We are a consumer brand that sells mid-priced floor care and has its products made under contract. We need a robot vacuum cleaner for homes, to work with the charging dock and 14.4 V battery system we already sell.

1. Volume is 60,000 a year. Cost matters a great deal, but it mustn't feel cheap.
2. It goes under furniture with 105 mm of room. The rigid body is at most 370 mm across; soft parts may reach further. Mass is at most 3 kg.
3. It takes up dust, crumbs and hair from hard floors and short rugs, over a path at least 320 mm wide, and reaches along walls.
4. It holds at least 0.4 litres of dust, emptied with the robot standing on the floor. A water tank for mopping, designed separately, will go in the same place. Allow 0.35 kg for dust or water.
5. It draws 25 W at most and runs for 2 hours at normal suction.
6. It travels at 0.2 m/s or more, crosses 12 mm thresholds and turns round in dead ends.
7. It cleans room by room in order, also in the dark.
8. It never drives down stairs. It notices an obstacle at a push of 5 N or less.
9. The dock has two sprung 20 V contacts, 69 mm apart, that meet the underside 120 mm ahead of the robot's centre and 8 to 12 mm above the floor. It sends a 38 kHz infrared beacon.
10. Owners clear hair from everything that turns on the floor without tools.
11. It must pass IEC 60335-2-2.

The maker is a general appliance contractor. It has presses, a tool room, moulding machines, turning and milling, board assembly, welding, painting and final assembly, and the usual suppliers of motors, cells, springs, fasteners, rubber, castings, wire parts and packaging.

**Design reasoning**

**What the floor asks for**

With 0.35 kg aboard and 0.18 kg of steel in the nose I plan for 3.03 kg, or 30 N. A dead end must not trap the robot, so the body is round and two driven wheels turn it on the spot. A D-shaped body would bring the suction mouth closer to the wall, but its corners need room to swing.

Cleaning in order in the dark rules out a camera. A laser scanner has to look over the roof, so the body is 80 mm high and the turret reaches 95 mm. Three posts carry the turret's cap. Each is 5.2 mm thick, 32.6 mm from the centre, and hides about 9 degrees of view from the laser and as much again from its lens. I accept that, because the robot turns often.

**Sharing out the circle**

The wheels stand 225 mm apart, 14 mm behind the centre, with a caster at the nose. Between the wheel wells there is room for a 154 mm roller behind a 160 mm opening. That is half the path I need, so side brushes bring in the rest. One brush would give 179.5 + 77 = 256.5 mm, which is too little. Two, each 103 mm off centre with a 76.5 mm reach, sweep 359 mm.

The dust bin takes the whole tail and slides out backwards when a thumb presses a catch on top. A bin lifted out through the roof would have to share it with the laser, and a mopping tank there couldn't reach the floor. The bin has about 130 cm² of floor and 40 mm under its filter tray; less the sloping tail, that makes roughly 0.45 litres. The battery lies ahead of the centre as a counterweight.

Air rises from the roller through a throat into the bin, passes the filter above the dust, and runs forward through a flat duct to a 12 W blower. A second duct takes it over the roller and out behind the left wheel. Foam seals the bin's two ports, so the bin needs no connectors.

**Wheels that drop, and a roller that floats**

Each 65 mm wheel hangs on a trailing arm with its axle 52 mm behind the pivot. The motor lies on the pivot axis, so its leads mostly twist as the arm swings. The arm drops 29 degrees, which lowers the wheel by 25 mm, and a microswitch then reports that the robot has been lifted.

The spring pulls about 6.9 N, 34 mm above the pivot: 6.9 × 34 / 52 = 4.5 N at the tyre. That is about half of what the wheel carries with the bin empty, on purpose. Forward thrust on a trailing arm also presses the wheel down, and a stronger spring would lift the body off its stops when it pulls. The arms therefore rest on their upper stops on a flat floor. Ride height stays fixed, but there is no cushioning there.

The motor gives 3 mN m. Three 4:1 stages make 64:1, and at about 90% a stage that leaves 0.14 N m, or 4.3 N of thrust a wheel. At 80 rpm the robot does 0.27 m/s. The driver limits the current so that a wheel gets 0.3 N m at most. The last mesh then carries 0.3 / 0.0144 = 21 N on teeth 3.4 mm wide. The side brushes use the same gear train, which keeps the gear moulds few.

A roller fixed to the body would hover over hard floors or dig into rugs. Mine sits with its motor, gears and guard on a deck hinged 68 mm ahead of it. The deck lets it sink 2 mm and rise 3.4 mm, and its own weight presses it down. A soft bellows joins the moving throat to the body. The roller's gears give 10:1, for 800 rpm.

**Edges, stairs and the dock**

The bumper covers the front half and moves 4 mm on to two switches. Two springs of 0.19 N/mm, pressed 9 mm at the end of travel, give 3.4 N. Pegs in V-shaped windows centre it, and a glancing knock turns it about the far peg.

Six infrared sensors look down. The front pair sits 31 mm ahead of the caster's contact with the floor, which at full speed leaves 31 / 272 = 0.11 s to stop. A blinded sensor reads as a drop. Five more look forward through a dark window for what lies below the laser's view, and each has a 38 kHz receiver beside it for the dock's beacon.

The dock's contacts meet two nickel-plated brass pads, 19.5 by 16 mm, with their faces 9.7 mm above the floor. Their size gives the docking some room for error.

**Making 60,000 a year**

At this volume nearly every shaped part is injection moulded. ABS serves for shells, arms and ducts. The bin is smoked polycarbonate, so the owner sees when it's full. Acetal gears run against nylon ones, except in the middle mesh of the 64:1 trains, where two equal acetal gears meet. Tyres, roller blades and brush arms are TPE; the blades are moulded over a sawn length of extruded tube. Moulding asks for draft, which is 0.6 degrees on most walls, even walls of about 2 mm, and rounded inside corners. Both ducts are open trays with welded lids, since a closed bent tube can't leave a simple mould. The pads and the nose's steel plates are stamped, and seals and the bin's flap are die-cut. Motors, blower, laser, bearings, pins, switches and pack are bought.

**Wiring, assembly and service**

One main board lies across the front half with plugs near its edges. Most leads cross under the roof on three levels, and combs hold the long ones clear of moving parts. The pack feeds through a 5 A fuse and the main switch, and has its own protection board and thermistor.

Wheel arms go into the chassis from above, and shrouds screwed over them close their bearings. Side drives follow, then the roller deck from below, then exhaust, fan and duct, then the nose's plates and the board. The laser's lead has a spare loop, so it can be plugged in with the top held beside the robot. Bumper, battery, underside panel and side brushes come last.

The owner slides two latches to take off the roller's guard, then swings the roller down and out. Side brushes pull off, and the caster's roller snaps out of its forks. To reach the battery, one pulls off the side brushes and undoes the underside panel's five screws; its plug is reached from below too.

**Check against the brief**

- Volume: every process suits it. Cost: not costed; parts and tools have to be priced before release. Feel: to be judged on moulded samples.
- Size: met, 329 mm across where 370 is allowed, and 95 mm high under 105. Mass: about 2.7 kg expected with the steel in the nose, to be weighed against the 3 kg limit.
- Path: met, 359 mm against 320. Pick-up on rugs and along walls: to be tested.
- Dust: met, about 0.45 litres against 0.4, emptied from the rear on the floor. Mopping tank: the bay is open below for it; its fit on rails and catch is to be worked out with its designer.
- 0.35 kg load: to be tested. It sits 96 mm behind the axle, so without steel the empty robot's centre of mass would have to lie at least 0.35 × 96 / 2.5 = 13.4 mm ahead of it. I estimate 10 to 30 mm, which could leave a full robot standing on its tail. Five steel plates round the caster's boss, 0.18 kg in all and 131 mm ahead of the axle, bring the full robot's centre of mass to (2.5 × 10 + 0.18 × 131 − 0.35 × 96) / 3.03 = 4.9 mm ahead at worst, so it stands on its caster. The caster must also stay down when the wheels pull, and weighing will show whether that takes more steel. At a 12 mm threshold the loaded robot's centre of mass must lie over the edge, 25 mm ahead of the axle; for the 2.85 kg of robot and load that takes (2.85 × 25 + 0.35 × 96 − 2.5 × 10) / (131 − 25) = 0.75 kg of steel at worst. The 3 kg limit leaves 0.5 kg in all, so the robot may still rear there until its tail rubs. That much steel brings the centre of mass to only 17 mm at worst, so the axle would also have to move about 8 mm aft; that and the room for more steel are to be worked out.
- 25 W: to be tested. Blower, laser and the drives' rated outputs already make about 22 W before motor losses and the electronics' share, so the limit holds only if the drives average well below their ratings or the blower is throttled. The controller meters the pack and throttles the blower at 25 W, which costs suction.
- Two hours: 14.4 V × 2.6 Ah = 37 Wh, which gives 2.1 hours at 18 W. That average is to be tested.
- Speed: met, 0.27 m/s against 0.2. Dead ends: met where they are at least 2 × (164.5 + 13.8) = 357 mm wide, because the axle lies behind the centre; from a narrower one the robot must back out before it turns.
- 12 mm threshold: missed on these figures, still to be tested, and my main worry. At the edge the load acts 25 mm from the axle. Fully loaded, with 14.9 N on each wheel, that asks for 0.37 N m against 0.3. It will need momentum, or one wheel at a time, and good grip from the tread. The caster adds to it. Its cup hangs to 5.5 mm above the floor, and a square edge would meet the cup's steep rounded flank before it reached the roller. Three ribs under the nose therefore make a ramp, from 13 mm above the floor down to 5 mm, which lifts the cup over the edge. That leaves the roller 5.5 mm to climb. With up to (2.5 × 30 + 0.18 × 131) × 9.81 / 128 = 7.6 N on the caster, this takes about 1.5 × 7.6 = 11 N, against the 18 N at which the drivers limit both wheels. In reverse there is no ramp, and the upright rear edge of the roller's guard and then the cup meet the sill, so each needs a ramp at its rear. The underside, 10 mm up, and the roller's guard below it rub over the sill. With steel up to the 3 kg limit, 3.35 kg puts 16.4 N on each wheel and asks for 0.41 N m. The drivers must allow well over that, with gear teeth worked out to bear it. Whether the tread hooks the edge is to be tested, since friction alone would have to reach 25 / (32.5 − 12) = 1.2.
- Order and darkness: the laser suits both; mapping is to be tested.
- Stairs: to be tested on dark and shiny floors.
- 5 N push: to be tested from the front, with 3.4 N from the springs plus the switch levers. Missed for an edge 72 to 95 mm above the floor, which meets the top shell or the turret over the bumper, for a step of 12 to 23 mm, which meets the nose under it, and in reverse, since the rear has no bumper. At full speed the bumper still reaches its stops, so the controller slows the robot down for what it sees, and lets it back only over floor it has just crossed. The bumper must reach down to just above a 12 mm sill and up to the roof, and the turret's cap must press a switch; how both are guided and sprung has to be worked out. The tail needs a sprung edge with a switch as well. A push straight from the side isn't shown to pass: the V windows' flanks raise the springs' force to 3.4 × 4.3 / 2.5 = 5.8 N at the end of travel, before friction, which calls for softer springs or wider Vs.
- Dock: met for position (pads 69 mm apart, 120 mm ahead of the centre), height (9.7 mm, within 8 to 12) and beacon. The caster's ramp reaches 15 mm further forward than its cup, so its room on the dock is to be checked.
- Battery system: 14.4 V as asked, but the pack drawn, 68 by 37 by 37 mm, is my assumption. Its size, plug and charging must be matched to yours: can you send its drawing?
- Cleaning without tools: met for roller, side brushes and caster roller. Missed for the drive wheels: clips hold their hubs, so hair wound tight on an axle needs tools. A hub that pulls off needs a wider well and a shorter roller: do you want that trade?
- IEC 60335-2-2: to be tested.

The model that follows doesn't yet have the taller bumper, the turret's switch, the tail's switched edge, a bumper that yields to 5 N from the side, the ramps for reversing, stronger wheel gears, their drivers' higher limit, the axle further aft or more than 0.18 kg of steel. Hold its release for these and for your answers on the battery and the hubs.

design.py (build123d, millimetres) builds the pieces and their assembly, and ends with product, the parts list, where each made piece names the folder of its shop programs. Its other words: bodies: what moves as one, the first standing still; joins: how the copies of a body hold; joints: a tree, each at 0 in the pose drawn; stops: copies that meet at the end of a range; couples: gears, screws, belts and cables; followers: pushed along until they touch; rolls: how it runs on the floor; springs: their two ends; cables: drawn only; order: each copy with the way it comes from, and how far; show: about six seconds of the product at work; along: threaded on before the wire is fixed; bends: pressed aside as the other moves; limbs: a latch, tab or flap that bends as part of its piece; yearly: how many are made in a year; spec: the ratings, loads, sizes and flows of such a product; drives: what moves each axis; tools: tool points with their payload. Part 1 of 5:

FILE: design.py
"""Round laser-navigated robot vacuum cleaner. The nose points to -y, its left side to +x; it stands on its wheels."""
import functools
import math

from build123d import *


# ---------------------------------------------------------------- mouldings and screws
WALL = 2.2  # of the large mouldings
DRAFT = 0.6
COVE, THIN_COVE, RIB_COVE = 1, 0.8, 0.5  # inside radii: where walls meet, where they are thin or short, and at the roots of ribs and posts
SHUT_OFF = 4  # lean of the edges at which the halves of a mould shut on each other
PILOT, CLEAR, BOSS_D = 2.3, 3.3, 6.4  # for the 2.9 thread-forming screws
SMALL_PILOT, SMALL_CLEAR, SMALL_BOSS_D = 1.7, 2.5, 5.2  # for the 2.2 ones
SWITCH_PILOT, SWITCH_PEG_D = 1.3, 1.95  # a microswitch sits on a peg and a 1.7 screw
LUG = 2  # thickness under a screw's head
FLANGE_D, STOP_D, STOP_WAY = 8, 5.8, 6.3  # a flanged screw in a post that slides through a wall is its stop

# ---------------------------------------------------------------- body
BUMPER_R, BODY_R, NOSE_R = 164.5, 161.5, 156
BROW_R = 160  # the top shell's front half stays behind the bumper to the end of its travel
BELLY_Z, BELLY_R, BELLY_Y, BELLY_SLOPE = 10, 134, -5.5, 0.5  # the flat underside and the cone that rises from it
NOTCH_X, NOTCH_Y, NOTCH_ANGLE = 154.6, (-11, 0.5), 25  # room for the bumper's ends
BAY_X, BAY_Y, BAY_ANGLE = 97, 76.5, 41  # the bin's bay
SEAM_Z, LIP_Z, TOP_Z, TRIM_Z, TRIM_R = 30, 72, 78, 80, 150
ROOF_Z = 75.6  # underside of the top shell
DECK_Z, DECK_TOP, DECK_NOSE_R = 28.6, 31, 152  # the chassis' deck
PANEL_SCREWS = [(60, -108), (-60, -108), (0, 5), (119, 73.7), (-119, 73.7)]
PANEL_WELLS = [10, 10, 7, 9.5, 9.5]
PANEL_SEAT = 22
TOWERS = [(54, -122), (-54, -122), (147, 26), (-147, 26), (121, 84), (-106, 63)]  # top shell screws
TOWER_TOP = 62
PROP = (0, -45)  # post under the middle of the top shell
SHELL_GATE, STUB_POCKET = (0, -20), (7, 0.6)  # the stubs of the sprues on that post and on the shell lie in pockets of the pieces over them
LABEL, LABEL_R, LABEL_Y, LABEL_T = (96, 43.5), 3, -72, 0.2
VENT_Y, SPEAKER_VENT_Y, VENT_Z, VENT_H = (52, 76), (41, 60), (50.4, 54.6, 58.8, 63), 2.8  # louvres of the exhaust and the speaker

# ---------------------------------------------------------------- bumper
BUMPER_Z, BUMPER_TOP, BUMPER_IN_R = 23.5, 71.6, 161.8
BUMPER_TRAVEL = 4
STRIP_R, STRIP_TOP = 155.6, 25.5
STRIP_SCREW_R, STRIP_SCREW_ANGLES = 159, (21.5, 58.4, 83.2)  # from the nose
SLIT_R, SLIT_ANGLES = 153.4, ((4, 16.5), (46.5, 52), (77, 80))  # the panel's edge steps back here
HOOKS, HOOK_D = [(125, -80), (-125, -80)], 4  # pegs that rest in the points of V-shaped windows of the deck
BUMPER_FLOAT = 2.5  # to either side; the flanks of a V stand at 30 deg
BUMPER_SWING = 7  # a glancing knock turns the bumper about the far peg, and its near end goes back so far
BUMPER_STOPS = ((10, 157.9), (72, 158.5))  # lugs of the deck that take a knock: angle from the nose and radius
BUMPER_RESTS = (26, 72)  # here the strip runs between panel and deck
WINDOW_Z, WINDOW_X = (37, 55), 146  # infrared window
WINDOW_LAND = 0.9  # its ends meet the band at a slant, and are blunted so wide
BUMPER_SPRING_X, BUMPER_SPRING_Y, BUMPER_SPRING_D = 78, (-139.5, -123.5), 5.5
BUMPER_SWITCH, STRIKER_GAP = (47, -133), 9.95  # the striker lies so far ahead of its holes

# ---------------------------------------------------------------- caster, charging pads, sensors
CASTER_Y, CASTER_WELL_D, CASTER_TRAIL = -121, 42, 7
CASTER_CUP_D, CASTER_CUP_Z, CASTER_ROLLER_D, CASTER_ROLLER_W = 38, (5.5, 27.7), 25, 19.6
CASTER_CROWN = 2.9  # the roller stays 1.5 from the well
CASTER_AXLE_D, CASTER_AXLE_L, FORK_W, FORK_T = 3, 28, 2.7, 1.4
FORK_ROOT, FORK_TIP, FORK_NECK, FORK_SLIT = 17.5, 9.2, 2.4, 1.2  # the axle snaps out of its forks for cleaning
STEM_D, STEM_Z, STEM_BOSS_TOP, STEM_GROOVE_Z = 4, (26.2, 52.2), 33, 50.2
STEM_BORE, THRUST_D = 4.15, 5.8
STEM_HEAD, STEM_GROOVE = (6, 1.2), (3.2, 0.65)  # the groove takes a DIN 6799 clip
PAD, PAD_R, PAD_X, PAD_Y, PAD_T = (19.5, 16), 1.5, 34.5, -120.3, 0.3
PAD_TAB, PAD_BEND_R = (4, 3), 0.3  # width and folded length
PEDESTAL_X, PEDESTAL_W = 47.6, 23.4
RAMP_Y, RAMP_RIBS, RAMP_W = (-155, -142.8), (-7, 0, 7), 1.8  # ribs of the panel that lift the caster's cup over a sill
RAMP_SLOPE = (-160, 17), (-143.8, 5)  # their lower edge runs through these, in (y, z)
NOSE_PLATES, NOSE_PLATE_T, NOSE_SCREW = 5, 2, (30, -106.5)  # steel that keeps the caster down
DROP_SENSORS = [(26.9, -144.6, 11.5), (143.3, -19.6, 90), (135.6, 57.7, 113.5)]  # left side: place and heading
LENS, LENS_Z = (28.2, 5.9), 19.5
LENS_SPLIT, LENS_STEP = 4, 0.4  # a short pane stands proud of a long one
LENS_FLANGE = (2.7, 3.7)  # over the face
HOOD, HOOD_WALL, HOOD_DIVIDER, OPTIC_X = (17.8, 3.5, 6.2), 0.85, 6.4, 5.6  # black tunnels over emitter and receiver
SENSOR_BOARD, SENSOR_BOARD_R, BOARD_T = (28, 5.8), 2.4, 1.6
EYE_LOBE = (12, 8.2)  # carries the receiver for the dock's beacon and the handset
EYE_R, EYE_ANGLES, EYE_Z = 148.5, (0, 26, -26, 63, -63), 45  # obstacle and dock sensors
BIN_EYE = (-66, 69)  # sees whether the bin is in

# ---------------------------------------------------------------- gears, greased for life
MODULE, PRESSURE_ANGLE, SHIFT, BACKLASH = 0.6, 20, 0.3, 0.1
PINION_TEETH, WHEEL_TEETH, SOCKET_TEETH = 12, 48, 30
STAGE = WHEEL_TEETH / PINION_TEETH
CENTRES = MODULE * (PINION_TEETH + WHEEL_TEETH) / 2
FACE, LEVELS = 3.4, (2.2, 5.9, 9.6)  # tooth width, and where each stage lies over the motor's face
PINION_FACE = FACE + 0.2
CASE_WALL, CASE_DEPTH, CASE_WIDTH = 1.8, 10.2, 15.2
LOBE_R, PIN_D, PIN_L, PIN_FLOOR = 17.4, 2, 13.8, 0.55  # DIN 5402 needles, in blind holes at both ends
SIDE_RISE = 2  # a side drive's case is so much deeper: its first gear stays 0.85 from the output gear with all end play taken up
IDLER_HUB, IDLER_RIB, IDLER_GATE_R = (2, 12.5), (4.8, 1.5), 3.9  # the gate lies on one of three ribs, outside the thrust face and 0.9 from the lid
AXLE_D, AXLE_JOURNAL_D, AXLE_FLATS = 4, 3.96, 3.4  # a hexagon at each end
COLLAR_D, COLLAR = 5.6, (6.2, 7.4)  # this and what follows are measured along an axle, from its gear's end
BUSH_D, BUSH_L, BUSHES, AXLE_CLEAR = 8, 4, (7.6, 17.6), 21.8  # beyond that lies the wheel's hub, or the spindle's clip
AXLE_L, AXLE_HEX, AXLE_GROOVES = 32.6, AXLE_CLEAR, [(2.3, 30.9, 31.55)]  # for a DIN 6799 clip
SPINDLE_L, SPINDLE_HEX, SPINDLE_GROOVES = 30, 25.4, [(3.2, AXLE_CLEAR, 22.45), (2.55, 23.3, 24.7)]  # for a DIN 6799 clip and a 2.5 x 1 O-ring
NOSE_D = 11.6
MOTOR_SCREW_R, MOTOR_BOSS_D, MOTOR_SHAFT_D = 8.5, 6.4, 2  # face of 370 and 500 can motors
MOTOR_WALL = 1.5  # an M2.5 x 4 screw takes 2.5 of the 3 mm thread

# ---------------------------------------------------------------- drive wheels
TYRE_D, TYRE_W, TYRE_X, TYRE_BLOCKS, TREAD = 65, 17, 104, 24, 2.3
RIM_D, RIM_KEYS = 56, 6
RIM_BEAD = (0.9, 3)  # height and width; it lies in a groove of the tyre and holds it sideways
ARM_X, PIVOT_Y, PIVOT_Z = 121.8, -38, 35
DROP = 29
ZIGZAG = 20  # the gears lie over the line from pivot to axle
ARM_L = CENTRES * (1 + 2 * math.cos(math.radians(ZIGZAG)))
ARM_TILT = -math.degrees(math.asin((PIVOT_Z - TYRE_D / 2) / ARM_L))
SLEEVE_D, SLEEVE_L, JOURNAL_L = 28.4, 24.7, 3.6  # the arm turns on the sleeve round its motor
PIVOT_PIN_D, PIVOT_PIN_L, PIVOT_PIN_Z, PIVOT_SADDLE = 3, 10, 9.6, 5.2  # its outer bearing, closed at both ends
LEVER_R, LEVER_LEAN, SPRING_X, SPRING_Z, SPRING_Y, SPRING_D = 35, 15, 131, 69, (-39.5, 20), 6.5
WELL_X, WELL_Y, OPENING_Y = (100.5, 122.5, 138), (-57.5, 37.5, 48), -28.3
SHROUD_WALL, SHROUD_ROOF = 1.8, 62.5
SHROUD_SCREWS = [(94.5, -55.5), (116, 53.6), (143.8, 8)]
DROP_SWITCH = (120, -20.5, 66)  # at full drop the arm holds its lever midway between tripping and bottoming

# ---------------------------------------------------------------- side brushes
BRUSH_X, BRUSH_Y, BRUSH_R, BRUSH_TURNS = 103, -88, 76.5, {1: 20.5, -1: 44.7}
BRUSH_HUB_D, BRUSH_RING_D, BRUSH_ARM_R, BRUSH_Z, TUFT_D = 15, 24, 27, (5, 11.6), 3
BRUSH_ARM_W, FERRULE_R = (6.5, 4.8), 21
BRUSH_DROOP, BRUSH_APEX = 12, 11  # the arms aim the tufts 5 below the floor
BRUSH_MOUTH_D, BRUSH_MOUTH_Z = 4.15, (11, 14)  # squeezes the spindle's O-ring by a fifth
DISH_R, DISH_Z, DISH_HOLE_D, DISH_RIM = (28, 34.5), 14, 27, (1.2, 0.6)

# ---------------------------------------------------------------- main roller and guard
ROLLER_X, ROLLER_Y, ROLLER_Z, ROLLER_R, ROLLER_L = 3, 33, 20, 19.95, 154
ROLLER_ROWS, ROLLER_TWIST, SLEEVE_OD, TUBE_D, TUBE_BORE = 4, 70, 22, 18, 14
CHAMBER_R, CHAMBER_L, CHAMBER_WALL, CHAMBER_Z = 20.7, 160.4, 1.8, 8.9
THROAT_W, THROAT_Z, THROAT_WALL, THROAT_END = 91, (27, 40.3), 1.2, 60
MOUTH_Y, MOUTH_WALL = 74.95, (72, 73.75)  # the face that the bin seals on, and the chassis' wall behind it
BOOT_WALL, BOOT_FOLD, BOOT_PITCH, BOOT_GRIP = 0.8, 1.7, 2.5, 0.4  # a soft bellows between throat and mouth, whose cuff is stretched on
HINGE_X, HINGE_Y, HINGE_Z, TRUNNION_D = (-29, 69), -35, 18.5, 4  # roller, drive and guard float on two trailing arms
HINGE_ARM, HINGE_SCREW_Y, HINGE_CAP_T, HINGE_PLAY = (2.4, 6.6), 6.5, 1.6, 0.15
FLOAT, FLOAT_POSTS = (-1.7, 2.9), [(-79, 65), (85, 65)]  # the roller sinks by 2 and rises by 3.4
PLUG_SQUARE, PLUG_CROWN_R, PLUG_CROWN_Z, PLUG_NECK_D, SOCKET_SQUARE = 4.9, 6, 9, 4.4, 5.3  # the crowned square tilts 14 deg in its socket
ROLLER_TILT = 11.5  # so far the idle end is swung down to draw the roller out
ROLLER_CASE_X = -79.3
GUARD_X, GUARD_Y, GUARD_Z, GUARD_T, GUARD_TOP = 96, (11, 72.4), (7, 5, 6.7), 1.8, 8.7
GUARD_GAP, BAR_STEP_X = (1.5, 0.7, 1.7), 83  # to the panel: ahead, at the sides, and behind between the steps of its bar
GUARD_HOOK_X, GUARD_HOOK_W, GUARD_HOOK_Z, GUARD_PLAY = 62, 8, (11.2, 12.7), 0.25
OPENING_W, OPENING_SPAN = 160, (17.5, 48.5)
WIRE_X, WIRE_Y, WIRE_Z, WIRE_D, WIRE_TOP = 26.5, (14.6, 51.5), 5.5, 1, 9.3  # the front ends are anchored 3 ahead of the opening
LATCH_X, LATCH_Y, LATCH_W, LATCH_TRAVEL = (39, 57), 65.5, 9, 3.4
LEDGE_X, LEDGE_END, COVER_Z, LATCH_SPRING_X, COVER_SCREW_X = 64.5, 87.2, 13.2, 26, 18
LEDGE_Y, GUARD_STOP_X, CORNER_T = ROLLER_Y + CHAMBER_R + 5, 83, 2.3  # stops ahead of the ledges hold the guard in its hooks against the floor's drag
LATCH_BITE, LATCH_TIP_Z, LATCH_RAMP = 1.8, 11.2, (3.2, 6.8)  # a lead-in of 25 deg
PILE, PILE_R, PILE_X, PILE_Y, ARROW_X = (12, 6, 1.5), 0.6, 69, 63.5, 33.4

# ---------------------------------------------------------------- bin and air way
BIN_R, BIN_GAP, BIN_X, BIN_TOP, LID_T = 163.3, 0.8, 93.6, 69.3, 2
TRAY_Z, TRAY_T, FILTER, FILTER_Y = 52, 1.6, (108, 44, 9), 110  # 0.45 litres lie under the tray
ROOM_INSET, SKIRT_H, RING_T = 1.95, 4.2, 4  # the wall's inner face at the top; the skirts of lid and tray carry foam rings
TRAY_FRONT = ROOM_INSET + 1  # the tray's gate lies on this edge, 0.8 from the wall
TAIL_Y, TAIL_W, TAIL_FRONT, TAIL_WELL_D, TAIL_EAR = 151.3, 36, 144.3, 9, (16.6, 148)  # the catch's legs slide in the pocket's ears
TAIL_SEAT, CATCH_W, CATCH_TRAVEL, CATCH_TOP, CATCH_WALL, CATCH_FOOT = 54, 22, 4, 81, 1.6, 30
HOOK_X, HOOK_Y, HOOK_BITE = (12.3, 16.2), (148.5, 158.75), 3.2
RAIL_Y, RAIL_H, LEAD_IN = (84, 105), 4, 3
CLIP_Y, CLIP_Z, CLIP_T, CLIP_BARB = (88, 104), 59, 1.4, 0.75  # a clip at each side holds the lid
FLAP, FLAP_TOP, FLAP_ROOT = (97, 21.5, 0.5), 46.3, 4.5  # a rubber flap, glued along its top, keeps the dust in
FAN, FAN_R, FAN_Z = (52, -23), 30, (32, 50)
FAN_LUGS, FAN_LUG_Z = (10, 190), 35
NOZZLE_X, NOZZLE, NOZZLE_FOAM, FAN_SHIFT = 28, (13, 15), 3.2, 1.5  # the fan is pushed sideways on to the exhaust's seal
EXHAUST_Z, EXHAUST_WALL, EXHAUST_SCREWS = (47, 65), 1.6, [(94, -17), (135, 44.3)]
DUCT_W, DUCT_Z, DUCT_SCREWS = 36, (52, 65), [(28.5, 4), (75.5, 63)]
DUCT_MOUTH_Y, PORT_R = 75.2, 2.5
PORT_FOAM, PORT_FOAM_T = 5, 4  # width and thickness; squeezed by 36%, and by 26% once the bin has taken up its catch's play
SEAL_T, SEAL_W, SEAL_SQUEEZE = 3, 3.3, 1  # the other foam seals
FAN_EYE_D, FAN_SEAL_D = 26, 35

# ---------------------------------------------------------------- laser and electrics
LASER_Y, LASER_SCREWS, LASER_SEAT = 30, (24, 32), 70
TURRET_R, TURRET_TOP, TURRET_POST_R, TURRET_POSTS = 37, 95, 32.6, (30, 150, 270)
PACK, PACK_Y, PACK_Z = (68, 37, 37), -77.5, 12.8  # four 18650 cells, two by two
PACK_PLUG, PACK_PLUG_Y, PACK_PLUG_Z, PACK_LEAD_Z = (15.5, 6), -48, (22, 46), 16  # JST SM: the pack is unplugged from below
BOARD_X, BOARD_Y, BOARD_Z, BOARD_CORNER = 80, (-114, -52), 56, 12
BOARD_SCREWS = [(60, -60), (-60, -60), (44, -104), (-44, -104)]
BUTTON_X, BUTTON_Y, BUTTON_D, TACT_H = 13, -92, 17, 5
BUTTON_FLANGE, BUTTON_CUP_D = (ROOF_Z + 0.7, TOP_Z - 0.4), 20.6  # shut in between shell and trim; the gap keeps the key from being held down
BUTTON_FLAT = 9.2  # the gate lies on this flat of the flange, 1.1 from the cup
SPEAKER_ANGLE, SPEAKER_R, SPEAKER_Z = 160.5, 151, 56
PLATE_ANGLE, PLATE_R, PLATE_W, PLATE_H, PLATE_T = 147.5, 151.2, 26, 33, 1.8  # switch plate in the right side wall
ROCKER_Z, JACK_Z = 55, 41
COMB_Y, COMB_Z, COMB_X = 6, (64.5, 68), (93.7, 88.8, 83.7, 78.2, 69, 63.5)  # the long leads lie between these teeth, which the top shell closes
PLUG_SIZES = {"XH": (2.5, 7), "PH": (2, 6), "ZH": (1.5, 5), "PicoBlade": (1.25, 5.7)}  # pitch and height: JST XH for supplies, PH for motors, ZH for inputs; Molex PicoBlade for the 5 V loads
SENSOR_PLUG_H = 4.3  # JST SH
PAIRED_PLUGS = {  # on the left half of the main board: x, y, turn, ways, series
    "wheel": (72, -57, 0, 6, "PH"), "side drop": (76, -74, 90, 4, "ZH"), "side eye": (76, -84.5, 90, 5, "ZH"), "brush": (76, -94, 90, 2, "PH"), "lift": (68, -68, 90, 2, "ZH"),
    "rear drop": (68, -77, 90, 4, "ZH"), "front drop": (20, -110, 0, 4, "ZH"), "bumper": (33, -110, 0, 2, "ZH"), "front eye": (60, -110, 0, 5, "ZH")}
PLUGS = {
    **{f"{hand} {name}": (side * x, *rest) for hand, side in (("left", 1), ("right", -1)) for name, (x, *rest) in PAIRED_PLUGS.items()},
    "fan": (20, -56, 0, 4, "PH"), "speaker": (-4, -56, 0, 2, "PicoBlade"), "battery": (-17, -59, 0, 5, "XH"), "laser": (-31, -56, 0, 4, "PicoBlade"), "roller": (-41, -56, 0, 2, "PH"),
    "bin eye": (-50, -56, 0, 4, "ZH"), "switch": (-40, -64, 0, 4, "XH"), "socket": (-51.5, -64, 0, 2, "XH"), "nose eye": (0, -110, 0, 5, "ZH"), "pads": (0, -102, 180, 2, "XH")}

SIDES = (1, -1)  # left, right


# ================================================================ sketches and drafted features
def polar(r, angle, centre=(0, 0)):
    return centre[0] + r * math.cos(math.radians(angle)), centre[1] + r * math.sin(math.radians(angle))


def from_nose(r, angle):
    return polar(r, angle - 90)


def paired(points):
    return [(side * x, y) for side in SIDES for x, y in points]


def outline(*corners):
    """A polygon; a third number rounds that corner."""
    with BuildSketch() as sketch:
        Polygon(*[corner[:2] for corner in corners], align=None)
        for x, y, *radius in corners:
            if radius:
                fillet(sketch.vertices().sort_by_distance((x, y, 0))[0], radius[0])
    return sketch.sketch


def rect(x0, x1, y0, y1, r=0):
    with BuildSketch() as sketch:
        with Locations(((x0 + x1) / 2, (y0 + y1) / 2)):
            RectangleRounded(abs(x1 - x0), abs(y1 - y0), r) if r else Rectangle(abs(x1 - x0), abs(y1 - y0))
    return sketch.sketch


def pad(length, width, at=(0, 0), r=0):
    return rect(at[0] - length / 2, at[0] + length / 2, at[1] - width / 2, at[1] + width / 2, r)


def discs(d, *centres):
    with BuildSketch() as sketch:
        with Locations(*(centres or [(0, 0)])):
            Circle(d / 2)
    return sketch.sketch


def slot(a, b, width):
    with BuildSketch() as sketch:
        SlotCenterPoint(((a[0] + b[0]) / 2, (a[1] + b[1]) / 2), b, width)
    return sketch.sketch


def hexagon(flats):
    with BuildSketch() as sketch:
        RegularPolygon(flats / 2, 6, major_radius=False)
    return sketch.sketch


def spread(shape, places):
    with BuildSketch() as sketch:
        with Locations(*places):
            add(shape)
    return sketch.sketch


def around(shape, count, start=0):
    return spread(shape, [Rot(0, 0, start + k * 360 / count) for k in range(count)])


def radial(shape, *angles):
    """A sketch whose x is the radius, at angles to both sides of the nose."""
    return spread(shape, [Rot(0, 0, side * angle - 90) for angle in angles for side in SIDES])


def both(shape):
    with BuildSketch() as sketch:
        add(shape)
        mirror(about=Plane.YZ)
    return sketch.sketch


def hull(circles, grow=0):
    """The outline stretched anticlockwise round circles (x, y, r); a negative r is a hollow."""
    circles = [(x, y, r + grow) for x, y, r in circles]
    normals = [math.degrees(math.atan2(b[1] - a[1], b[0] - a[0]) - math.acos((a[2] - b[2]) / math.dist(a[:2], b[:2]))) for a, b in zip(circles, circles[1:] + circles[:1])]
    with BuildSketch() as sketch:
        with BuildLine():
            for k, (x, y, r) in enumerate(circles):
                come, go, (x1, y1, r1) = normals[k - 1], normals[k], circles[(k + 1) % len(circles)]
                turn = (go - come) % 360 if r > 0 else -((come - go) % 360)
                ThreePointArc(*(polar(r, angle, (x, y)) for angle in (come, come + turn / 2, go)))
                Line(polar(r, go, (x, y)), polar(r1, go, (x1, y1)))
        make_face()
    return sketch.sketch


def tapered(shape, z0, z1, angle=DRAFT):
    """The sketch drawn from z0 to z1, narrowing as it goes."""
    solids = []
    for face in shape.faces():
        solid = Solid.extrude(Pos(0, 0, z0) * face, (0, 0, z1 - z0))
        if angle:
            flanks = [f for f in solid.faces() if abs(f.normal_at().Z) < 0.5]
            solid = solid.draft(flanks, Plane((0, 0, z0), z_dir=(0, 0, z1 - z0)), angle)
        solids.append(solid)
    return Part(solids)


def rise(shape, z0, z1, angle=DRAFT):
    """Adds a drafted boss, rib or wall to the part being built."""
    add(tapered(shape, z0, z1, angle))


def sink(shape, z0, z1, angle=DRAFT):
    """Cuts a drafted hole or pocket into the part being built."""
    add(tapered(shape, z0, z1, angle), mode=Mode.SUBTRACT)


def pierce(shape, z0, z1):
    sink(shape, z0, z1, 0)


def turned(*profile, at=(0, 0)):
    """A profile of (r, z) revolved about an upright axis."""
    section = Plane.XZ * outline(*profile)
    return Pos(*at) * Solid.revolve(section.face(), 360, Axis.Z)


def along_x(shape, x0, x1, angle=0):
    """A sketch in (y, z) drawn along x."""
    return Plane.YZ * tapered(shape, x0, x1, angle)


def along_y(shape, y0, y1, angle=0):
    """A sketch in (x, z) drawn along y."""
    return Plane.XZ * tapered(shape, -y0, -y1, angle)


def lofted(*sections):
    """Straight flanks through sketches, each given with its height."""
    return Solid.make_loft([(Pos(0, 0, z) * shape).face().outer_wire() for shape, z in sections], ruled=True)


def eased(shape, r=COVE):
    """The sketch with its sharp corners rounded."""
    faces = []
    for face in shape.faces():
        edges = face.outer_wire().order_edges()
        corners = [edge @ 0 for before, edge in zip(edges[-1:] + edges[:-1], edges) if (before % 1).get_angle(edge % 0) > 5]
        faces.append(face.fillet_2d(r, [face.vertices().sort_by_distance(corner)[0] for corner in corners]))
    return Sketch(faces)


def level(shape, z):
    """The edges that lie at the height z."""
    return [edge for edge in shape.edges() if all(abs((edge @ t).Z - z) < 1e-4 for t in (0, 0.3, 1))]


def hollow(shape, mouth, floor, r=COVE, angle=DRAFT):
    """The form of a drafted pocket whose floor meets its walls in a radius."""
    return Part([form.fillet(r, level(form, floor)) for form in tapered(shape, mouth, floor, angle).solids()])


def coved(form, mouth, r=COVE, way=1):
    """A form with its ridges rounded, which are the inside corners of its pocket; way -1 rounds its valleys. The mouth stays sharp."""
    form, rim, corners = form.solid(), level(form, mouth), []
    for edge in form.edges().filter_by(lambda edge: edge not in rim):
        normals = [face.normal_at(edge @ 0.5) for face in form.faces() if edge in face.edges()]
        valley = form.is_inside(edge @ 0.5 + (normals[0] - normals[-1]) * 0.05)
        if normals[0].get_angle(normals[-1]) > 30 and valley == (way < 0):
            corners.append(edge)
    return form.fillet(r, corners)


def rooted(shape, z0, z1, r=COVE):
    """A drafted wall, rib or post that spreads into the face at z0 with a radius."""
    solids = []
    for face in shape.faces():
        ground = tapered(pad(500, 500), z0, z0 - math.copysign(1, z1 - z0), 0)
        whole = (ground + tapered(face, z0, z1)).solid()
        solids += (whole.fillet(r, [edge for edge in level(whole, z0) if edge.length < 499 or edge.is_closed]) - ground).solids()
    return Part(solids)


def for_side(make_left):
    """The right-hand piece is the mirror image of the left."""
    left = make_left()
    with BuildPart() as right:
        add(left.mirror(Plane.YZ))
    return right.part


# ================================================================ shared outlines of the body
@functools.cache
def belly(lift=0.0):
    """All that lies over the underside, or over a face lifted off it."""
    knee = BELLY_R - lift * math.tan(math.atan(BELLY_SLOPE) / 2)
    return turned((0, BELLY_Z + lift), (knee, BELLY_Z + lift), (knee + 80, BELLY_Z + lift + 80 * BELLY_SLOPE), (knee + 80, 100), (0, 100), at=(0, BELLY_Y))


def bay(grow=0.0):
    x, y = BAY_X + grow * math.tan(math.radians(BAY_ANGLE / 2)), BAY_Y - grow
    far_x, far_y = polar(110, BAY_ANGLE, (x, y))
    return outline((-x, y), (x, y), (far_x, far_y), (far_x, 200), (-far_x, 200), (-far_x, far_y))


def notches(grow=0.0):
    lean, wider = math.tan(math.radians(NOTCH_ANGLE)), grow / math.cos(math.radians(NOTCH_ANGLE))
    edge = lambda dx, y: (NOTCH_X + dx, y + dx * lean)
    return both(outline(edge(-grow, NOTCH_Y[0] - wider), edge(20, NOTCH_Y[0] - wider), edge(20, NOTCH_Y[1] + wider), edge(-grow, NOTCH_Y[1] + wider)))


def body_plan(inset, nose_r, bay_inset):
    nose = discs(2 * nose_r) & rect(inset - NOTCH_X, NOTCH_X - inset, -200, 0)
    return nose + ((discs(2 * (BODY_R - inset)) & rect(-200, 200, -1, 200)) - notches(inset) - bay(bay_inset))


def wheel_well(grow=0.0, front=WELL_Y[0]):
    (x0, x1, x2), (_, y1, y2) = WELL_X, WELL_Y
    return outline((x0 - grow, front - grow), (x2 + grow, front - grow), (x2 + grow, y1 + grow), (x1 + grow, y1 + grow), (x1 + grow, y2 + grow), (x0 - grow, y2 + grow))


def lens_plan(grow=0.0):
    x, y, r = LENS[0] / 2 + grow, LENS[1] / 2 + grow, 2.4 + grow
    return outline((-x, -y, r), (x, -y, r), (x, y), (-x, y))


def pedestals(grow):
    """One bar for both; the caster's well parts it."""
    return pad(2 * (PEDESTAL_X + grow), PEDESTAL_W + 2 * grow, (0, PAD_Y), max(0, 1 + grow))


def throat_plan(grow=0.0):
    return rect(ROLLER_X - THROAT_W / 2 - grow, ROLLER_X + THROAT_W / 2 + grow, THROAT_Z[0] - grow, THROAT_Z[1] + grow, PORT_R + grow)


def hinge_screws():
    return [(x, HINGE_Y + end * HINGE_SCREW_Y) for x in HINGE_X for end in SIDES]


HINGE_FOOT = HINGE_Z - TRUNNION_D / 2 - HINGE_PLAY
DROP_PLACES = [Location((side * x, y, 0), side * heading) for x, y, heading in DROP_SENSORS for side in SIDES]
EYE_PLACES = [Location((*from_nose(EYE_R, angle), 0), angle) for angle in EYE_ANGLES] + [Location((*BIN_EYE, 0), 180)]
BRUSHES = paired([(BRUSH_X, BRUSH_Y)])
STRIP_SCREWS = paired([from_nose(STRIP_SCREW_R, angle) for angle in STRIP_SCREW_ANGLES])
PLATE_PLACE = Location((*polar(PLATE_R, PLATE_ANGLE), 0), PLATE_ANGLE + 90)  # x along the wall, -y outward
BAFFLE = Location((*polar(SPEAKER_R, SPEAKER_ANGLE), 0), SPEAKER_ANGLE - 90)  # +y outward
POCKET = (PACK[0] + 1.2, PACK[1] + 1.2, PACK_Z + PACK[2] + 0.3)


# ================================================================ underside panel, label
def dish(lift=0.0):
    (floor_r, edge_r), low = DISH_R, BELLY_Z + lift
    return [turned((0, 5), (edge_r + 4, 5), (edge_r + 4, low - 0.3), (edge_r - 2 + lift / 2, low - 0.3, 1), (floor_r + 1 + lift / 2, DISH_Z + lift, 2 + lift), (0, DISH_Z + lift), at=at) for at in BRUSHES]


def panel_wells():
    return [tapered(discs(d, at), BELLY_Z - 1, PANEL_SEAT) for at, d in zip(PANEL_SCREWS, PANEL_WELLS)]


def panel_windows():
    return tapered(spread(lens_plan(0.4), DROP_PLACES), BELLY_Z, PANEL_SEAT + 1)


def throat_notch():
    return tapered(pad(THROAT_W + 2 * PORT_FOAM + 2, 10, (ROLLER_X, BAY_Y)), THROAT_Z[0] - PORT_FOAM - 0.7, SEAM_Z, -SHUT_OFF)


def strip_ledge():
    """The bumper's strip slides on the edge that this leaves."""
    return tapered(rect(-200, 200, -200, NOTCH_Y[0] + BUMPER_SWING), BUMPER_Z - 0.3, SEAM_Z, -SHUT_OFF)


def well_walls():
    return [tapered(discs(d + 3.2, at), BELLY_Z, PANEL_SEAT + LUG) for at, d in zip(PANEL_SCREWS, PANEL_WELLS)]


def panel_room():
    return coved((tapered(body_plan(WALL, NOSE_R - WALL, WALL), SEAM_Z, BELLY_Z) & belly(WALL)) - well_walls(), SEAM_Z, THIN_COVE)


def caster_ramp():
    """Ribs ahead of the caster, on which the nose rides up a sill's edge."""
    (front, rear), (high, low) = RAMP_Y, RAMP_SLOPE
    ribs = tapered(spread(pad(RAMP_W, rear - front, (0, (front + rear) / 2)), [Pos(x, 0) for x in RAMP_RIBS]), 20, low[1] - 1)
    slope = along_x(outline(high, (*low, 2), (rear + 10, low[1]), (rear + 10, 30), (high[0], 30)), -20, 20)
    return (ribs & slope) - belly(1)


def make_panel():
    with BuildPart() as panel:
        rise(body_plan(0, NOSE_R, 0), SEAM_Z, BELLY_Z - 1)
        add(belly(), mode=Mode.INTERSECT)
        add([panel_room(), strip_ledge() - well_walls()], mode=Mode.SUBTRACT)
        pierce(bay(WALL + 0.5) & discs(2 * (BODY_R - WALL)), DECK_Z - 0.2, SEAM_Z)
        add(throat_notch(), mode=Mode.SUBTRACT)
        add([back & belly(1) for back in dish(WALL)])
        add(dish(), mode=Mode.SUBTRACT)
        add(tapered(discs(DISH_HOLE_D + 2 * DISH_RIM[0], *BRUSHES), DISH_Z, DISH_Z - DISH_RIM[1], 0) & belly())  # rims round the brushes
        add(caster_ramp())
        add(tapered(spread(lens_plan(1.7), DROP_PLACES), BELLY_Z, PANEL_SEAT) & belly(1))  # collars of the drop sensors
        rise(spread(pad(1.4, PACK[1] - 6, (0, PACK_Y)), [Pos(x, 0) for x in (-24, 0, 24)]), BELLY_Z + 1, PACK_Z, 0)  # the pack lies on these
        add([*panel_wells(), panel_windows()], mode=Mode.SUBTRACT)
        pierce(discs(CLEAR, *PANEL_SCREWS), PANEL_SEAT, SEAM_Z)
        pierce(both(wheel_well(0, OPENING_Y)), 0, PANEL_SEAT)
        ahead, beside, behind = GUARD_GAP
        pierce(rect(-GUARD_X - beside, GUARD_X + beside, GUARD_Y[0] - ahead, GUARD_Y[1] + beside) + both(rect(0, BAR_STEP_X, GUARD_Y[0], GUARD_Y[1] + behind)), 0, BELLY_Z + WALL + THIN_COVE)
        sink(pad(20, 10, (0, GUARD_Y[0] - ahead + 4.87)), PANEL_SEAT + LUG, BELLY_Z + WALL)  # the middle well is flat toward the floating deck
        pierce(pedestals(0.3) + discs(CASTER_WELL_D + 0.02, (0, CASTER_Y)) + discs(DISH_HOLE_D, *BRUSHES), 0, PANEL_SEAT)
        for a, b in SLIT_ANGLES:
            sink(both(outline(from_nose(SLIT_R, a + 1), from_nose(170, a - 4), from_nose(170, b + 4), from_nose(SLIT_R, b - 1)) - discs(2 * SLIT_R + 0.4)), SEAM_Z, BELLY_Z, -DRAFT)
    return panel.part


def make_label():
    with BuildPart() as label:
        with BuildSketch():
            RectangleRounded(*LABEL, LABEL_R)
        extrude(amount=LABEL_T)
    return label.part


def chassis_posts():
    """Place and top of the hollow posts that carry the board and the ducts."""
    return [(at, BOARD_Z) for at in BOARD_SCREWS] + [(at, DUCT_Z[0]) for at in DUCT_SCREWS] + [(at, EXHAUST_Z[1] - LUG) for at in EXHAUST_SCREWS]


def fan_lugs():
    return [polar(FAN_R + 5, angle, FAN) for angle in FAN_LUGS]


def switch_holes(switch):
    """Peg and screw of a microswitch on the left side."""
    return [(switch[0] + end * SWITCH_PITCH / 2, switch[1]) for end in (-1, 1)]


def side_screws():
    return [(side * (BRUSH_X - u), BRUSH_Y + side * v) for side in SIDES for u, v in ear_centres(SIDE_EARS)]


@functools.cache
def chassis_cores():
    """What is hollowed from below."""
    return [
        hollow(pad(POCKET[0] + 0.8, POCKET[1] + 0.8, (0, PACK_Y), 2.4), BELLY_Z + 2, POCKET[2]),
        hollow(discs(7.4, *TOWERS), DECK_Z, TOWER_TOP - LUG, RIB_COVE),
        hollow(discs(5.6, PROP), DECK_Z, ROOF_Z - LUG, RIB_COVE),
        *(hollow(discs(3.6, at), DECK_Z, top - 9, RIB_COVE) for at, top in chassis_posts()),
        tapered(discs(PILOT + 0.1, *PANEL_SCREWS), PANEL_SEAT + LUG, DECK_TOP + 4),
        hollow(discs(10, (0, CASTER_Y)), DECK_Z, STEM_BOSS_TOP + 0.1, RIB_COVE),
        tapered(discs(STEM_BORE, (0, CASTER_Y)), STEM_BOSS_TOP + 0.1, STEM_GROOVE_Z - 0.2, 0),
        tapered(discs(SMALL_PILOT + 0.1, *hinge_screws()), HINGE_FOOT, DECK_TOP),
    ]


def chassis_mouth():
    """What is hollowed from the bay: the seat of the boot's flange, and the window for its folds."""
    front, rear = MOUTH_WALL
    seat = rect(ROLLER_X - THROAT_W / 2 - PORT_FOAM - 1, ROLLER_X + THROAT_W / 2 + PORT_FOAM + 1, THROAT_Z[0] - PORT_FOAM - 2, THROAT_Z[1] + PORT_FOAM + 0.7)
    return [along_y(seat, BAY_Y + 1, rear, DRAFT), along_y(throat_plan(BOOT_FOLD + BOOT_WALL + 0.1), front - 0.3, rear)]


def u_slot(r, y, z, foot):
    """A seat for a round part that comes from below, in (y, z)."""
    return discs(2 * r, (y, z)) + outline((y - r, z), (y - r - 0.015 * (z - foot), foot), (y + r + 0.015 * (z - foot), foot), (y + r, z))


@functools.cache
def chassis_pockets():
    """What is hollowed from above."""
    axis, x2 = (PIVOT_Y, PIVOT_Z), WELL_X[2]
    return [
        hollow(eased(pedestals(-1.8) - discs(CASTER_WELL_D + 3.6, (0, CASTER_Y)), COVE + 0.4), DECK_TOP, BELLY_Z + LUG),
        *(tapered(discs(PILOT + 0.05, at), top, top - 9) for at, top in chassis_posts()),
        tapered(discs(PILOT + 0.05, *paired(SHROUD_SCREWS), *fan_lugs()), PIVOT_Z, DECK_Z - 2),
        tapered(discs(SMALL_PILOT + 0.05, *side_screws()), DECK_TOP + 3, DECK_Z - 2.5),
        tapered(discs(SWITCH_PILOT + 0.05, *paired(switch_holes(BUMPER_SWITCH)[1:])), DECK_TOP, DECK_Z - 2),
        tapered(discs(PILOT + 0.05, *paired([NOSE_SCREW])), DECK_TOP, DECK_Z - 5),
        tapered(spread(pad(SENSOR_BOARD[1] - 0.02, BOARD_T), EYE_PLACES), DECK_TOP + 4.5, DECK_TOP),
        tapered(spread(pad(PLATE_W + 0.5, PLATE_T + 0.5, (0, -PLATE_T / 2)), [PLATE_PLACE]), DECK_TOP + 20, DECK_TOP),
        *(along_x(discs(PIVOT_PIN_D + 0.2, axis), side * (x2 - 1), side * (x2 + PIVOT_SADDLE - 1.4)) for side in SIDES),
    ]


def chassis_saddles():
    """The seats of the arms' sleeves."""
    return [along_x(discs(SLEEVE_D + 0.5, (PIVOT_Y, PIVOT_Z)), side * (WELL_X[0] - 5), side * (WELL_X[0] + 1)) for side in SIDES]


def make_chassis():
    (x0, _, x2), (spring_x, tongue_y) = WELL_X, (BUMPER_SPRING_X, BUMPER_SPRING_Y[1])
    noses = both(outline((BIN_X + 0.6, BAY_Y - 4), (BAY_X + 4, BAY_Y - 4), (112, 89), (102, RAIL_Y[1] + 4, 2), (BIN_X + 0.6 + LEAD_IN, RAIL_Y[1] + 4), (BIN_X + 0.6, RAIL_Y[1] - 1)))
    switch_peg, switch_screw = switch_holes(BUMPER_SWITCH)
    stops = [radial(rect(DECK_NOSE_R - 4, BUMPER_R, -4, 4) & discs(2 * r), angle) for angle, r in BUMPER_STOPS]
    window = hull([(x, y, HOOK_D / 2) for x, y in ((0, 0), (BUMPER_FLOAT, BUMPER_TRAVEL + 0.3), (BUMPER_FLOAT, BUMPER_SWING - 1), (-BUMPER_FLOAT, BUMPER_SWING - 1), (-BUMPER_FLOAT, BUMPER_TRAVEL + 0.3))])
    mouth = lambda half, front: rect(ROLLER_X - half, ROLLER_X + half, front, BAY_Y - 2.2)
    mouth_half, sill = THROAT_W / 2 + PORT_FOAM + 0.5, THROAT_Z[0] - PORT_FOAM - 0.7
    deck = body_plan(WALL + 0.4, DECK_NOSE_R, 1) + noses + stops + discs(SMALL_BOSS_D + 2, *side_screws())
    deck_room = rect(-95.5, 95.5, 8.6, 57) + rect(-95.5, -33, -24, 10) + rect(ROLLER_X - mouth_half, ROLLER_X + mouth_half, 50, MOUTH_WALL[0])  # for the floating deck
    bay_wall, pack_walls = (bay(3.4) - bay(1)) & discs(2 * BODY_R - 7), pad(POCKET[0] + 4.6, POCKET[1] + 4.6, (0, PACK_Y), 4.3)
    saddle, wells = pad(3.4, SLEEVE_D + 5, (x0 - 1.7, PIVOT_Y)), both(eased(wheel_well()))
    curbs, skirts = wheel_well(SHROUD_WALL) + saddle + pad(PIVOT_SADDLE, 7, (x2 + PIVOT_SADDLE / 2, PIVOT_Y)), (eased(wheel_well(SHROUD_WALL), 2 * COVE) & rect(0, x2 - 4, -100, 100)) + saddle
    with BuildPart() as chassis:
        rise(deck, DECK_Z, DECK_TOP, 0)
        add(along_x(outline((RAIL_Y[1], DECK_TOP), (RAIL_Y[1] + 4, DECK_TOP - 1.4), (RAIL_Y[1] + 4, DECK_TOP)), -105, 105), mode=Mode.SUBTRACT)  # lead-in for the bin's rails
        pierce(deck_room, DECK_Z, DECK_TOP)
        # above the deck
        rise(mouth(mouth_half + 2.5, MOUTH_WALL[0]), DECK_TOP, THROAT_Z[1] + PORT_FOAM + 2.5)
        rise(bay_wall, DECK_TOP, LIP_Z - 0.5)
        add(rooted(bay_wall, DECK_TOP, LIP_Z - 0.5) & tapered(deck - bay(2.2) + noses, DECK_TOP, DECK_TOP + 2 * COVE, 0))  # the bin's side stays flush with the deck's edge
        add(rooted(both(curbs), DECK_TOP, PIVOT_Z) & tapered(deck, DECK_TOP, PIVOT_Z, 0))  # curbs and saddles of the wheel wells
        add(rooted(pack_walls, DECK_TOP, POCKET[2] + LUG))
        rise(discs(4, (0, BUTTON_Y)), POCKET[2] + LUG, BOARD_Z)  # backs the board under the buttons
        add(rooted(discs(11, *TOWERS), DECK_TOP, TOWER_TOP, RIB_COVE))
        add(rooted(discs(9, PROP), DECK_TOP, ROOF_Z))
        add(rooted(pad(8, 2, (FAN[0] + 12, BAY_Y - 9)), DECK_TOP, DUCT_Z[0], RIB_COVE))  # carries the duct's mouth
        add([rooted(discs(BOSS_D + 0.5, at), DECK_TOP, top, RIB_COVE) for at, top in chassis_posts()])
        add(rooted(discs(BOSS_D, *PANEL_SCREWS, *fan_lugs()), DECK_TOP, DECK_TOP + 4, RIB_COVE) - tapered(deck_room, DECK_TOP, DECK_TOP + 1, 0))
        add(rooted(discs(SMALL_BOSS_D, *side_screws()), DECK_TOP, DECK_TOP + 3, RIB_COVE))
        rise(discs(BOSS_D - 0.6, *paired(SHROUD_SCREWS)), DECK_TOP, PIVOT_Z)
        add(rooted(discs(14, (0, CASTER_Y)), DECK_TOP, STEM_BOSS_TOP + 2.3))
        add(rooted(discs(8, (0, CASTER_Y)), STEM_BOSS_TOP + 2.3, STEM_GROOVE_Z - 0.2))
        add(rooted(spread(pad(SENSOR_BOARD[1] + 2.8, BOARD_T + 2.8), EYE_PLACES), DECK_TOP, DECK_TOP + 4.5, RIB_COVE))
        add(rooted(spread(both(pad(4.6, PLATE_T + 3.6, (PLATE_W / 2 - 0.4, -PLATE_T / 2))), [PLATE_PLACE]), DECK_TOP, DECK_TOP + 20, RIB_COVE))
        rise(discs(SWITCH_PEG_D, *paired([switch_peg])), DECK_TOP, DECK_TOP + 3, 0)
        add(BAFFLE * (rooted(rect(-SPEAKER_D / 2 - 2, SPEAKER_D / 2 + 2, 0, WALL), DECK_TOP, SPEAKER_Z) - along_y(discs(SPEAKER_D - 2 * SPEAKER_RIM, (0, SPEAKER_Z)), -1, 4)))  # the speaker's baffle
        # below the deck
        rise(mouth(mouth_half, MOUTH_WALL[0]), DECK_Z, sill)
        rise(mouth(mouth_half - 0.8, MOUTH_WALL[0] - 3.8), sill, sill + 1.7, 0)  # stiffens the mouth's sill
        add(rooted(discs(SMALL_BOSS_D, *hinge_screws()) + spread(pad(3.6, 2 * HINGE_SCREW_Y), [Pos(x, HINGE_Y) for x in HINGE_X]), DECK_Z, HINGE_FOOT, RIB_COVE))  # bearings of the floating deck
        add([along_x(u_slot(TRUNNION_D / 2 + HINGE_PLAY, HINGE_Y, HINGE_Z, HINGE_FOOT), x - 3, x + 3) for x in HINGE_X], mode=Mode.SUBTRACT)
        add(rooted(pack_walls, DECK_Z, BELLY_Z + 4))
        add(rooted(discs(CASTER_WELL_D + 3.8, (0, CASTER_Y)), DECK_Z, BELLY_Z + 5.5))
        rise(pad(12, 2, (0, PACK_Y - POCKET[1] / 2 - 2.6)), DECK_Z, BELLY_Z + 5.5)
        add(rooted(pedestals(0.2), DECK_Z, BELLY_Z))
        add(hollow(discs(CASTER_WELL_D + 0.4, (0, CASTER_Y)), BELLY_Z, DECK_Z), mode=Mode.SUBTRACT)
        add((rooted(both(skirts), DECK_Z, BELLY_Z + 4) & belly(WALL + 0.6)) - dish(WALL + 0.4))
        add(rooted(discs(BOSS_D, *PANEL_SCREWS), DECK_Z, PANEL_SEAT + LUG, RIB_COVE) - tapered(deck_room, DECK_Z, DECK_Z - 1, 0))
        rise(discs(BOSS_D - 0.6, *paired(SHROUD_SCREWS), *fan_lugs()), DECK_Z, DECK_Z - 2, 0)
        rise(discs(BOSS_D - 0.6, *paired([NOSE_SCREW])), DECK_Z, DECK_Z - 5)
        rise(discs(SMALL_BOSS_D, *side_screws()), DECK_Z, DECK_Z - 2.5, 0)
        rise(discs(3.8, *paired([switch_screw])), DECK_Z, DECK_Z - 2, 0)
        rise(spread(lens_plan(1.1), DROP_PLACES), DECK_Z, DECK_Z - 2.8, 0)
        pierce(spread(lens_plan(-0.06), DROP_PLACES), DECK_Z, DECK_Z - 3)
        add(rooted(both(rect(50, 51.6, -100, -42) + rect(51, 84, -57, -55.4)), DECK_Z, DECK_Z - 6, RIB_COVE))  # stiffening ribs
        add([*chassis_cores(), *chassis_pockets(), *chassis_saddles(), *chassis_mouth()], mode=Mode.SUBTRACT)
        # openings
        sink(wells, DECK_Z + 1, BELLY_Z, -DRAFT)
        sink(wells, DECK_Z + 1, PIVOT_Z, -DRAFT)
        pierce(both(rect(72, x0 - 3.4, PIVOT_Y - 13, PIVOT_Y + 13)) + spread(slot((0, -0.7), (0, 0.4), STOP_WAY), [Pos(*at) for at in FLOAT_POSTS]), DECK_Z, DECK_TOP)
        pierce(discs(DISH_HOLE_D, *BRUSHES) + slot((FAN[0] - FAN_SHIFT, FAN[1]), FAN, 29) + spread(pad(8.4, 4.8), DROP_PLACES), DECK_Z, DECK_TOP)
        pierce(spread(window, [Pos(*at) for at in HOOKS]), DECK_Z, DECK_TOP)
        pierce(both(rect(spring_x - 5.2, spring_x + 5.2, -150, tongue_y) - rect(spring_x - 1.6, spring_x + 1.6, tongue_y - 6, tongue_y)), DECK_Z, DECK_TOP)  # spring seats
        pierce(discs(CLEAR, *TOWERS), TOWER_TOP - LUG, TOWER_TOP)
        pierce(spread(pad(PAD_TAB[0] + 1, 1.2), [Pos(side * PAD_X, PAD_Y + end * (PAD[1] / 2 + PAD_BEND_R + 0.55)) for side in SIDES for end in SIDES]), BELLY_Z, BELLY_Z + LUG + COVE)
        sink(pad(DUCT_W + 2 * PORT_FOAM - 2, 8, (FAN[0], BAY_Y - 2)), LIP_Z, DUCT_Z[0] + LUG - PORT_FOAM - 0.6)
        sink(pad(7, 8, (BIN_EYE[0], BAY_Y - 2)), LIP_Z, DECK_TOP + 5)
        sink(pad(PACK_PLUG[0] - 1.5, 6, (PLUGS["battery"][0], PACK_Y + POCKET[1] / 2 + 1)), BELLY_Z + 4, PACK_LEAD_Z + 3)  # way out for the pack's lead
        pierce(pad(PACK_PLUG[0] + 0.3, PACK_PLUG[1] + 0.3, (PLUGS["battery"][0], PACK_PLUG_Y)), DECK_Z, DECK_TOP)
    return chassis.part


def make_hinge_cap():
    ends = [(0, end * HINGE_SCREW_Y) for end in SIDES]
    with BuildPart() as cap:
        rise(slot(*ends, SMALL_BOSS_D) - discs(SMALL_CLEAR, *ends), 0, HINGE_CAP_T, 0)
    return cap.part

def make_nose_plate():
    """Lies round the caster's boss, clear of the charging pads' leads."""
    half = [(31, -136, 2), (31, -123, 1), (39, -123, 2), (39, -100.4, 2)]
    with BuildPart() as plate:
        rise(outline(*half, *[(-x, y, r) for x, y, r in half[::-1]]) - discs(18, (0, CASTER_Y)) - discs(CLEAR, *paired([NOSE_SCREW])), 0, NOSE_PLATE_T, 0)
    return plate.part


def make_charging_pad(folded=True):
    """A plate with two tabs that pass through the pedestal and are folded over inside."""
    t, r, half, high = PAD_T, PAD_BEND_R, PAD[1] / 2, LUG + PAD_T
    edge = half + r + t
    if folded:
        tab = outline((half, 0), (edge, 0, r + t), (edge, high + t, r + t), (edge - PAD_TAB[1], high + t), (edge - PAD_TAB[1], high), (edge - t, high, r), (edge - t, t, r), (half, t))
    else:
        top = high + PAD_TAB[1] - 2 * r - t + math.pi / 2 * (r + t / 2)
        tab = outline((half, 0), (edge, 0, r + t), (edge, top), (edge - t, top), (edge - t, t, r), (half, t))
    with BuildPart() as plate:
        rise(pad(*PAD, r=PAD_R), 0, t, 0)
        add(along_x(both(tab), -PAD_TAB[0] / 2, PAD_TAB[0] / 2))
    return plate.part


# ================================================================ top
def laser_screws():
    return paired([(LASER_SCREWS[0], LASER_Y + end * LASER_SCREWS[1]) for end in SIDES])


def turret_posts(centre=(0, LASER_Y)):
    return [polar(TURRET_POST_R, angle, centre) for angle in TURRET_POSTS]


def halves(form):
    """The rear half of a round form at the body's radius, and the front half at the brow's."""
    split = sum(NOTCH_Y) / 2 + 2
    return (form(BODY_R) & tapered(rect(-200, 200, split, 200), 0, 100, 0)) + (form(BROW_R) & tapered(rect(-200, 200, -200, split), 0, 100, 0))


def shell_body():
    return halves(lambda r: turned((0, SEAM_Z), (r, SEAM_Z), (r - 0.5, TOP_Z, 4), (0, TOP_Z))) - tapered(notches(), SEAM_Z, TOP_Z, -DRAFT)


def shell_room(grow=0.0):
    wall, roof = WALL - grow, ROOF_Z + grow
    room = tapered(discs(2 * BODY_R) - notches(wall), SEAM_Z, roof) & halves(lambda r: turned((0, SEAM_Z), (r - wall, SEAM_Z), (r - wall - 0.5, roof), (0, roof)))
    return coved(room, SEAM_Z, COVE + grow)


def shell_openings():
    """The places of the bumper, the bin and the switch plate."""
    return [
        tapered(rect(-200, 200, -200, NOTCH_Y[0] + 2) + both(rect(NOTCH_X + 0.05, 200, -20, -4)), SEAM_Z, LIP_Z), tapered(bay(0.4), SEAM_Z, LIP_Z),
        tapered(spread(pad(PLATE_W - 5.2, 10, (0, -8)), [PLATE_PLACE]), SEAM_Z, DECK_TOP + PLATE_H - 0.5)]


def shell_vents(side):
    front, rear = VENT_Y if side > 0 else SPEAKER_VENT_Y
    return [along_x(pad(rear - front, VENT_H, ((front + rear) / 2, z), 1), side * (BODY_R + 2), side * 134, 0.3) for z in VENT_Z]


def button_cups():
    return tapered(discs(BUTTON_CUP_D, *paired([(BUTTON_X, BUTTON_Y)])), TOP_Z, ROOF_Z)


def catch_notch():
    return rect(-CATCH_W / 2 - 0.6, CATCH_W / 2 + 0.6, TAIL_FRONT - 1, 170, 2.6)


def make_top_shell():
    buttons = paired([(BUTTON_X, BUTTON_Y)])
    with BuildPart() as shell:
        add(shell_body())
        add([shell_room(), *shell_openings()], mode=Mode.SUBTRACT)
        add(rooted((discs(309) - discs(305)) & rect(-200, 200, -200, -30), ROOF_Z, 64))  # dust skirt behind the bumper
        rise(rect(-140, 140, 79, 80.4) + rect(-92, 92, 118, 119.4), ROOF_Z, LIP_Z + 1)
        ribs = tapered(spread(rect(-0.7, 0.7, 80, 138), [Pos(x, 0) for x in (-72, -45, -18, 18, 45, 72)]), ROOF_Z, BIN_TOP + LID_T + 0.2)
        add(ribs - along_x(outline((124, LIP_Z - 0.6), (139, LIP_Z - 0.6), (139, ROOF_Z)), -80, 80))  # lead the bin in and hold it down
        rise(discs(BUTTON_CUP_D + 3, *buttons), ROOF_Z, ROOF_Z - 1.3, 0)
        add(rooted(discs(BOSS_D, *TOWERS), ROOF_Z, TOWER_TOP, RIB_COVE))
        rise(discs(SMALL_BOSS_D, *laser_screws()), ROOF_Z, LASER_SEAT)
        rise(spread(pad(1.6, 4), EYE_PLACES), ROOF_Z, EYE_Z + SENSOR_BOARD[0] / 2 + 0.4)  # keep the eyes in their slots
        sink(discs(PILOT + 0.15, *TOWERS), TOWER_TOP, ROOF_Z + 0.6)
        sink(discs(SMALL_PILOT + 0.05, *laser_screws()), LASER_SEAT, ROOF_Z + 0.6)
        pierce(discs(58, (0, LASER_Y)) + discs(SMALL_CLEAR, *turret_posts()) + discs(3.8, *buttons), ROOF_Z - 1.3, TOP_Z)
        sink(catch_notch(), LIP_Z, TOP_Z, -DRAFT)
        sink(discs(STUB_POCKET[0], PROP), ROOF_Z, ROOF_Z + STUB_POCKET[1])
        add([*shell_vents(1), *shell_vents(-1), button_cups()], mode=Mode.SUBTRACT)
    return shell.part


def trim_pocket():
    return tapered(discs(STUB_POCKET[0], SHELL_GATE), TOP_Z, TOP_Z + STUB_POCKET[1])


def make_top_trim():
    with BuildPart() as trim:
        add(turned((0, TOP_Z), (TRIM_R, TOP_Z), (TRIM_R, TRIM_Z, 1.2), (0, TRIM_Z)))
        rise(discs(2 * TURRET_R + 2, (0, LASER_Y)), TRIM_Z, TRIM_Z + 1.5)  # collar round the turret
        sink(discs(2 * TURRET_R - 2.6, (0, LASER_Y)) + discs(BUTTON_D + 0.6, *paired([(BUTTON_X, BUTTON_Y)])) + catch_notch(), TOP_Z, TRIM_Z + 1.5, -DRAFT)
        add(trim_pocket(), mode=Mode.SUBTRACT)
    return trim.part


def make_turret_cap():
    skirt, roof = TURRET_TOP - 5, TURRET_TOP - 2
    with BuildPart() as cap:
        add(turned((0, roof), (TURRET_R - 2.05, roof, 0.8), (TURRET_R - 2, skirt), (TURRET_R, skirt), (TURRET_R - 0.1, TURRET_TOP, 2.6), (0, TURRET_TOP)))
        rise(discs(5.2, *turret_posts((0, 0))), roof + 0.5, TOP_Z)
        sink(discs(SMALL_PILOT + 0.1, *turret_posts((0, 0))), TOP_Z, roof)
    return cap.part


def make_button():
    r, top, foot = BUTTON_D / 2, TRIM_Z + 0.6, BOARD_Z + BOARD_T + TACT_H
    under, over = BUTTON_FLANGE
    with BuildPart() as button:
        add(turned((0, top), (r - 0.08, top, 1), (r, over), (r + 1.5, over), (r + 1.5, under), (r - 1.4, under), (r - 1.5, top - 1.8), (0, top - 1.8)))
        rise(discs(3.2), top - 1, foot)
        pierce(rect(BUTTON_FLAT, BUTTON_D, -r, r), under, over)
    return button.part


def make_switch_plate():
    """Lies flat: z points out of the robot, y up from the deck."""
    with BuildPart() as plate:
        rise(rect(-PLATE_W / 2, PLATE_W / 2, 0, PLATE_H), 0, PLATE_T, 0)
        rise(rect(-10, 10, 0.2, PLATE_H - 1, 2) - rect(-8.6, 8.6, 1.6, PLATE_H - 2.4, 1), PLATE_T, BODY_R - PLATE_R - 1)
        pierce(pad(13.5, 8.5, (0, ROCKER_Z - DECK_TOP)) + discs(8.2, (0, JACK_Z - DECK_TOP)), 0, PLATE_T)  # cut-outs for a 15 x 10.5 rocker and an M8 barrel socket
    return plate.part


# ================================================================ bumper
def bumper_span():
    """The front half, whose ends lean like the notches."""
    y = NOTCH_Y[0] + 21 * math.tan(math.radians(NOTCH_ANGLE)) - 0.5
    return outline((-NOTCH_X, NOTCH_Y[0] - 0.5), (-NOTCH_X - 21, y), (-NOTCH_X - 21, -200), (NOTCH_X + 21, -200), (NOTCH_X + 21, y), (NOTCH_X, NOTCH_Y[0] - 0.5))
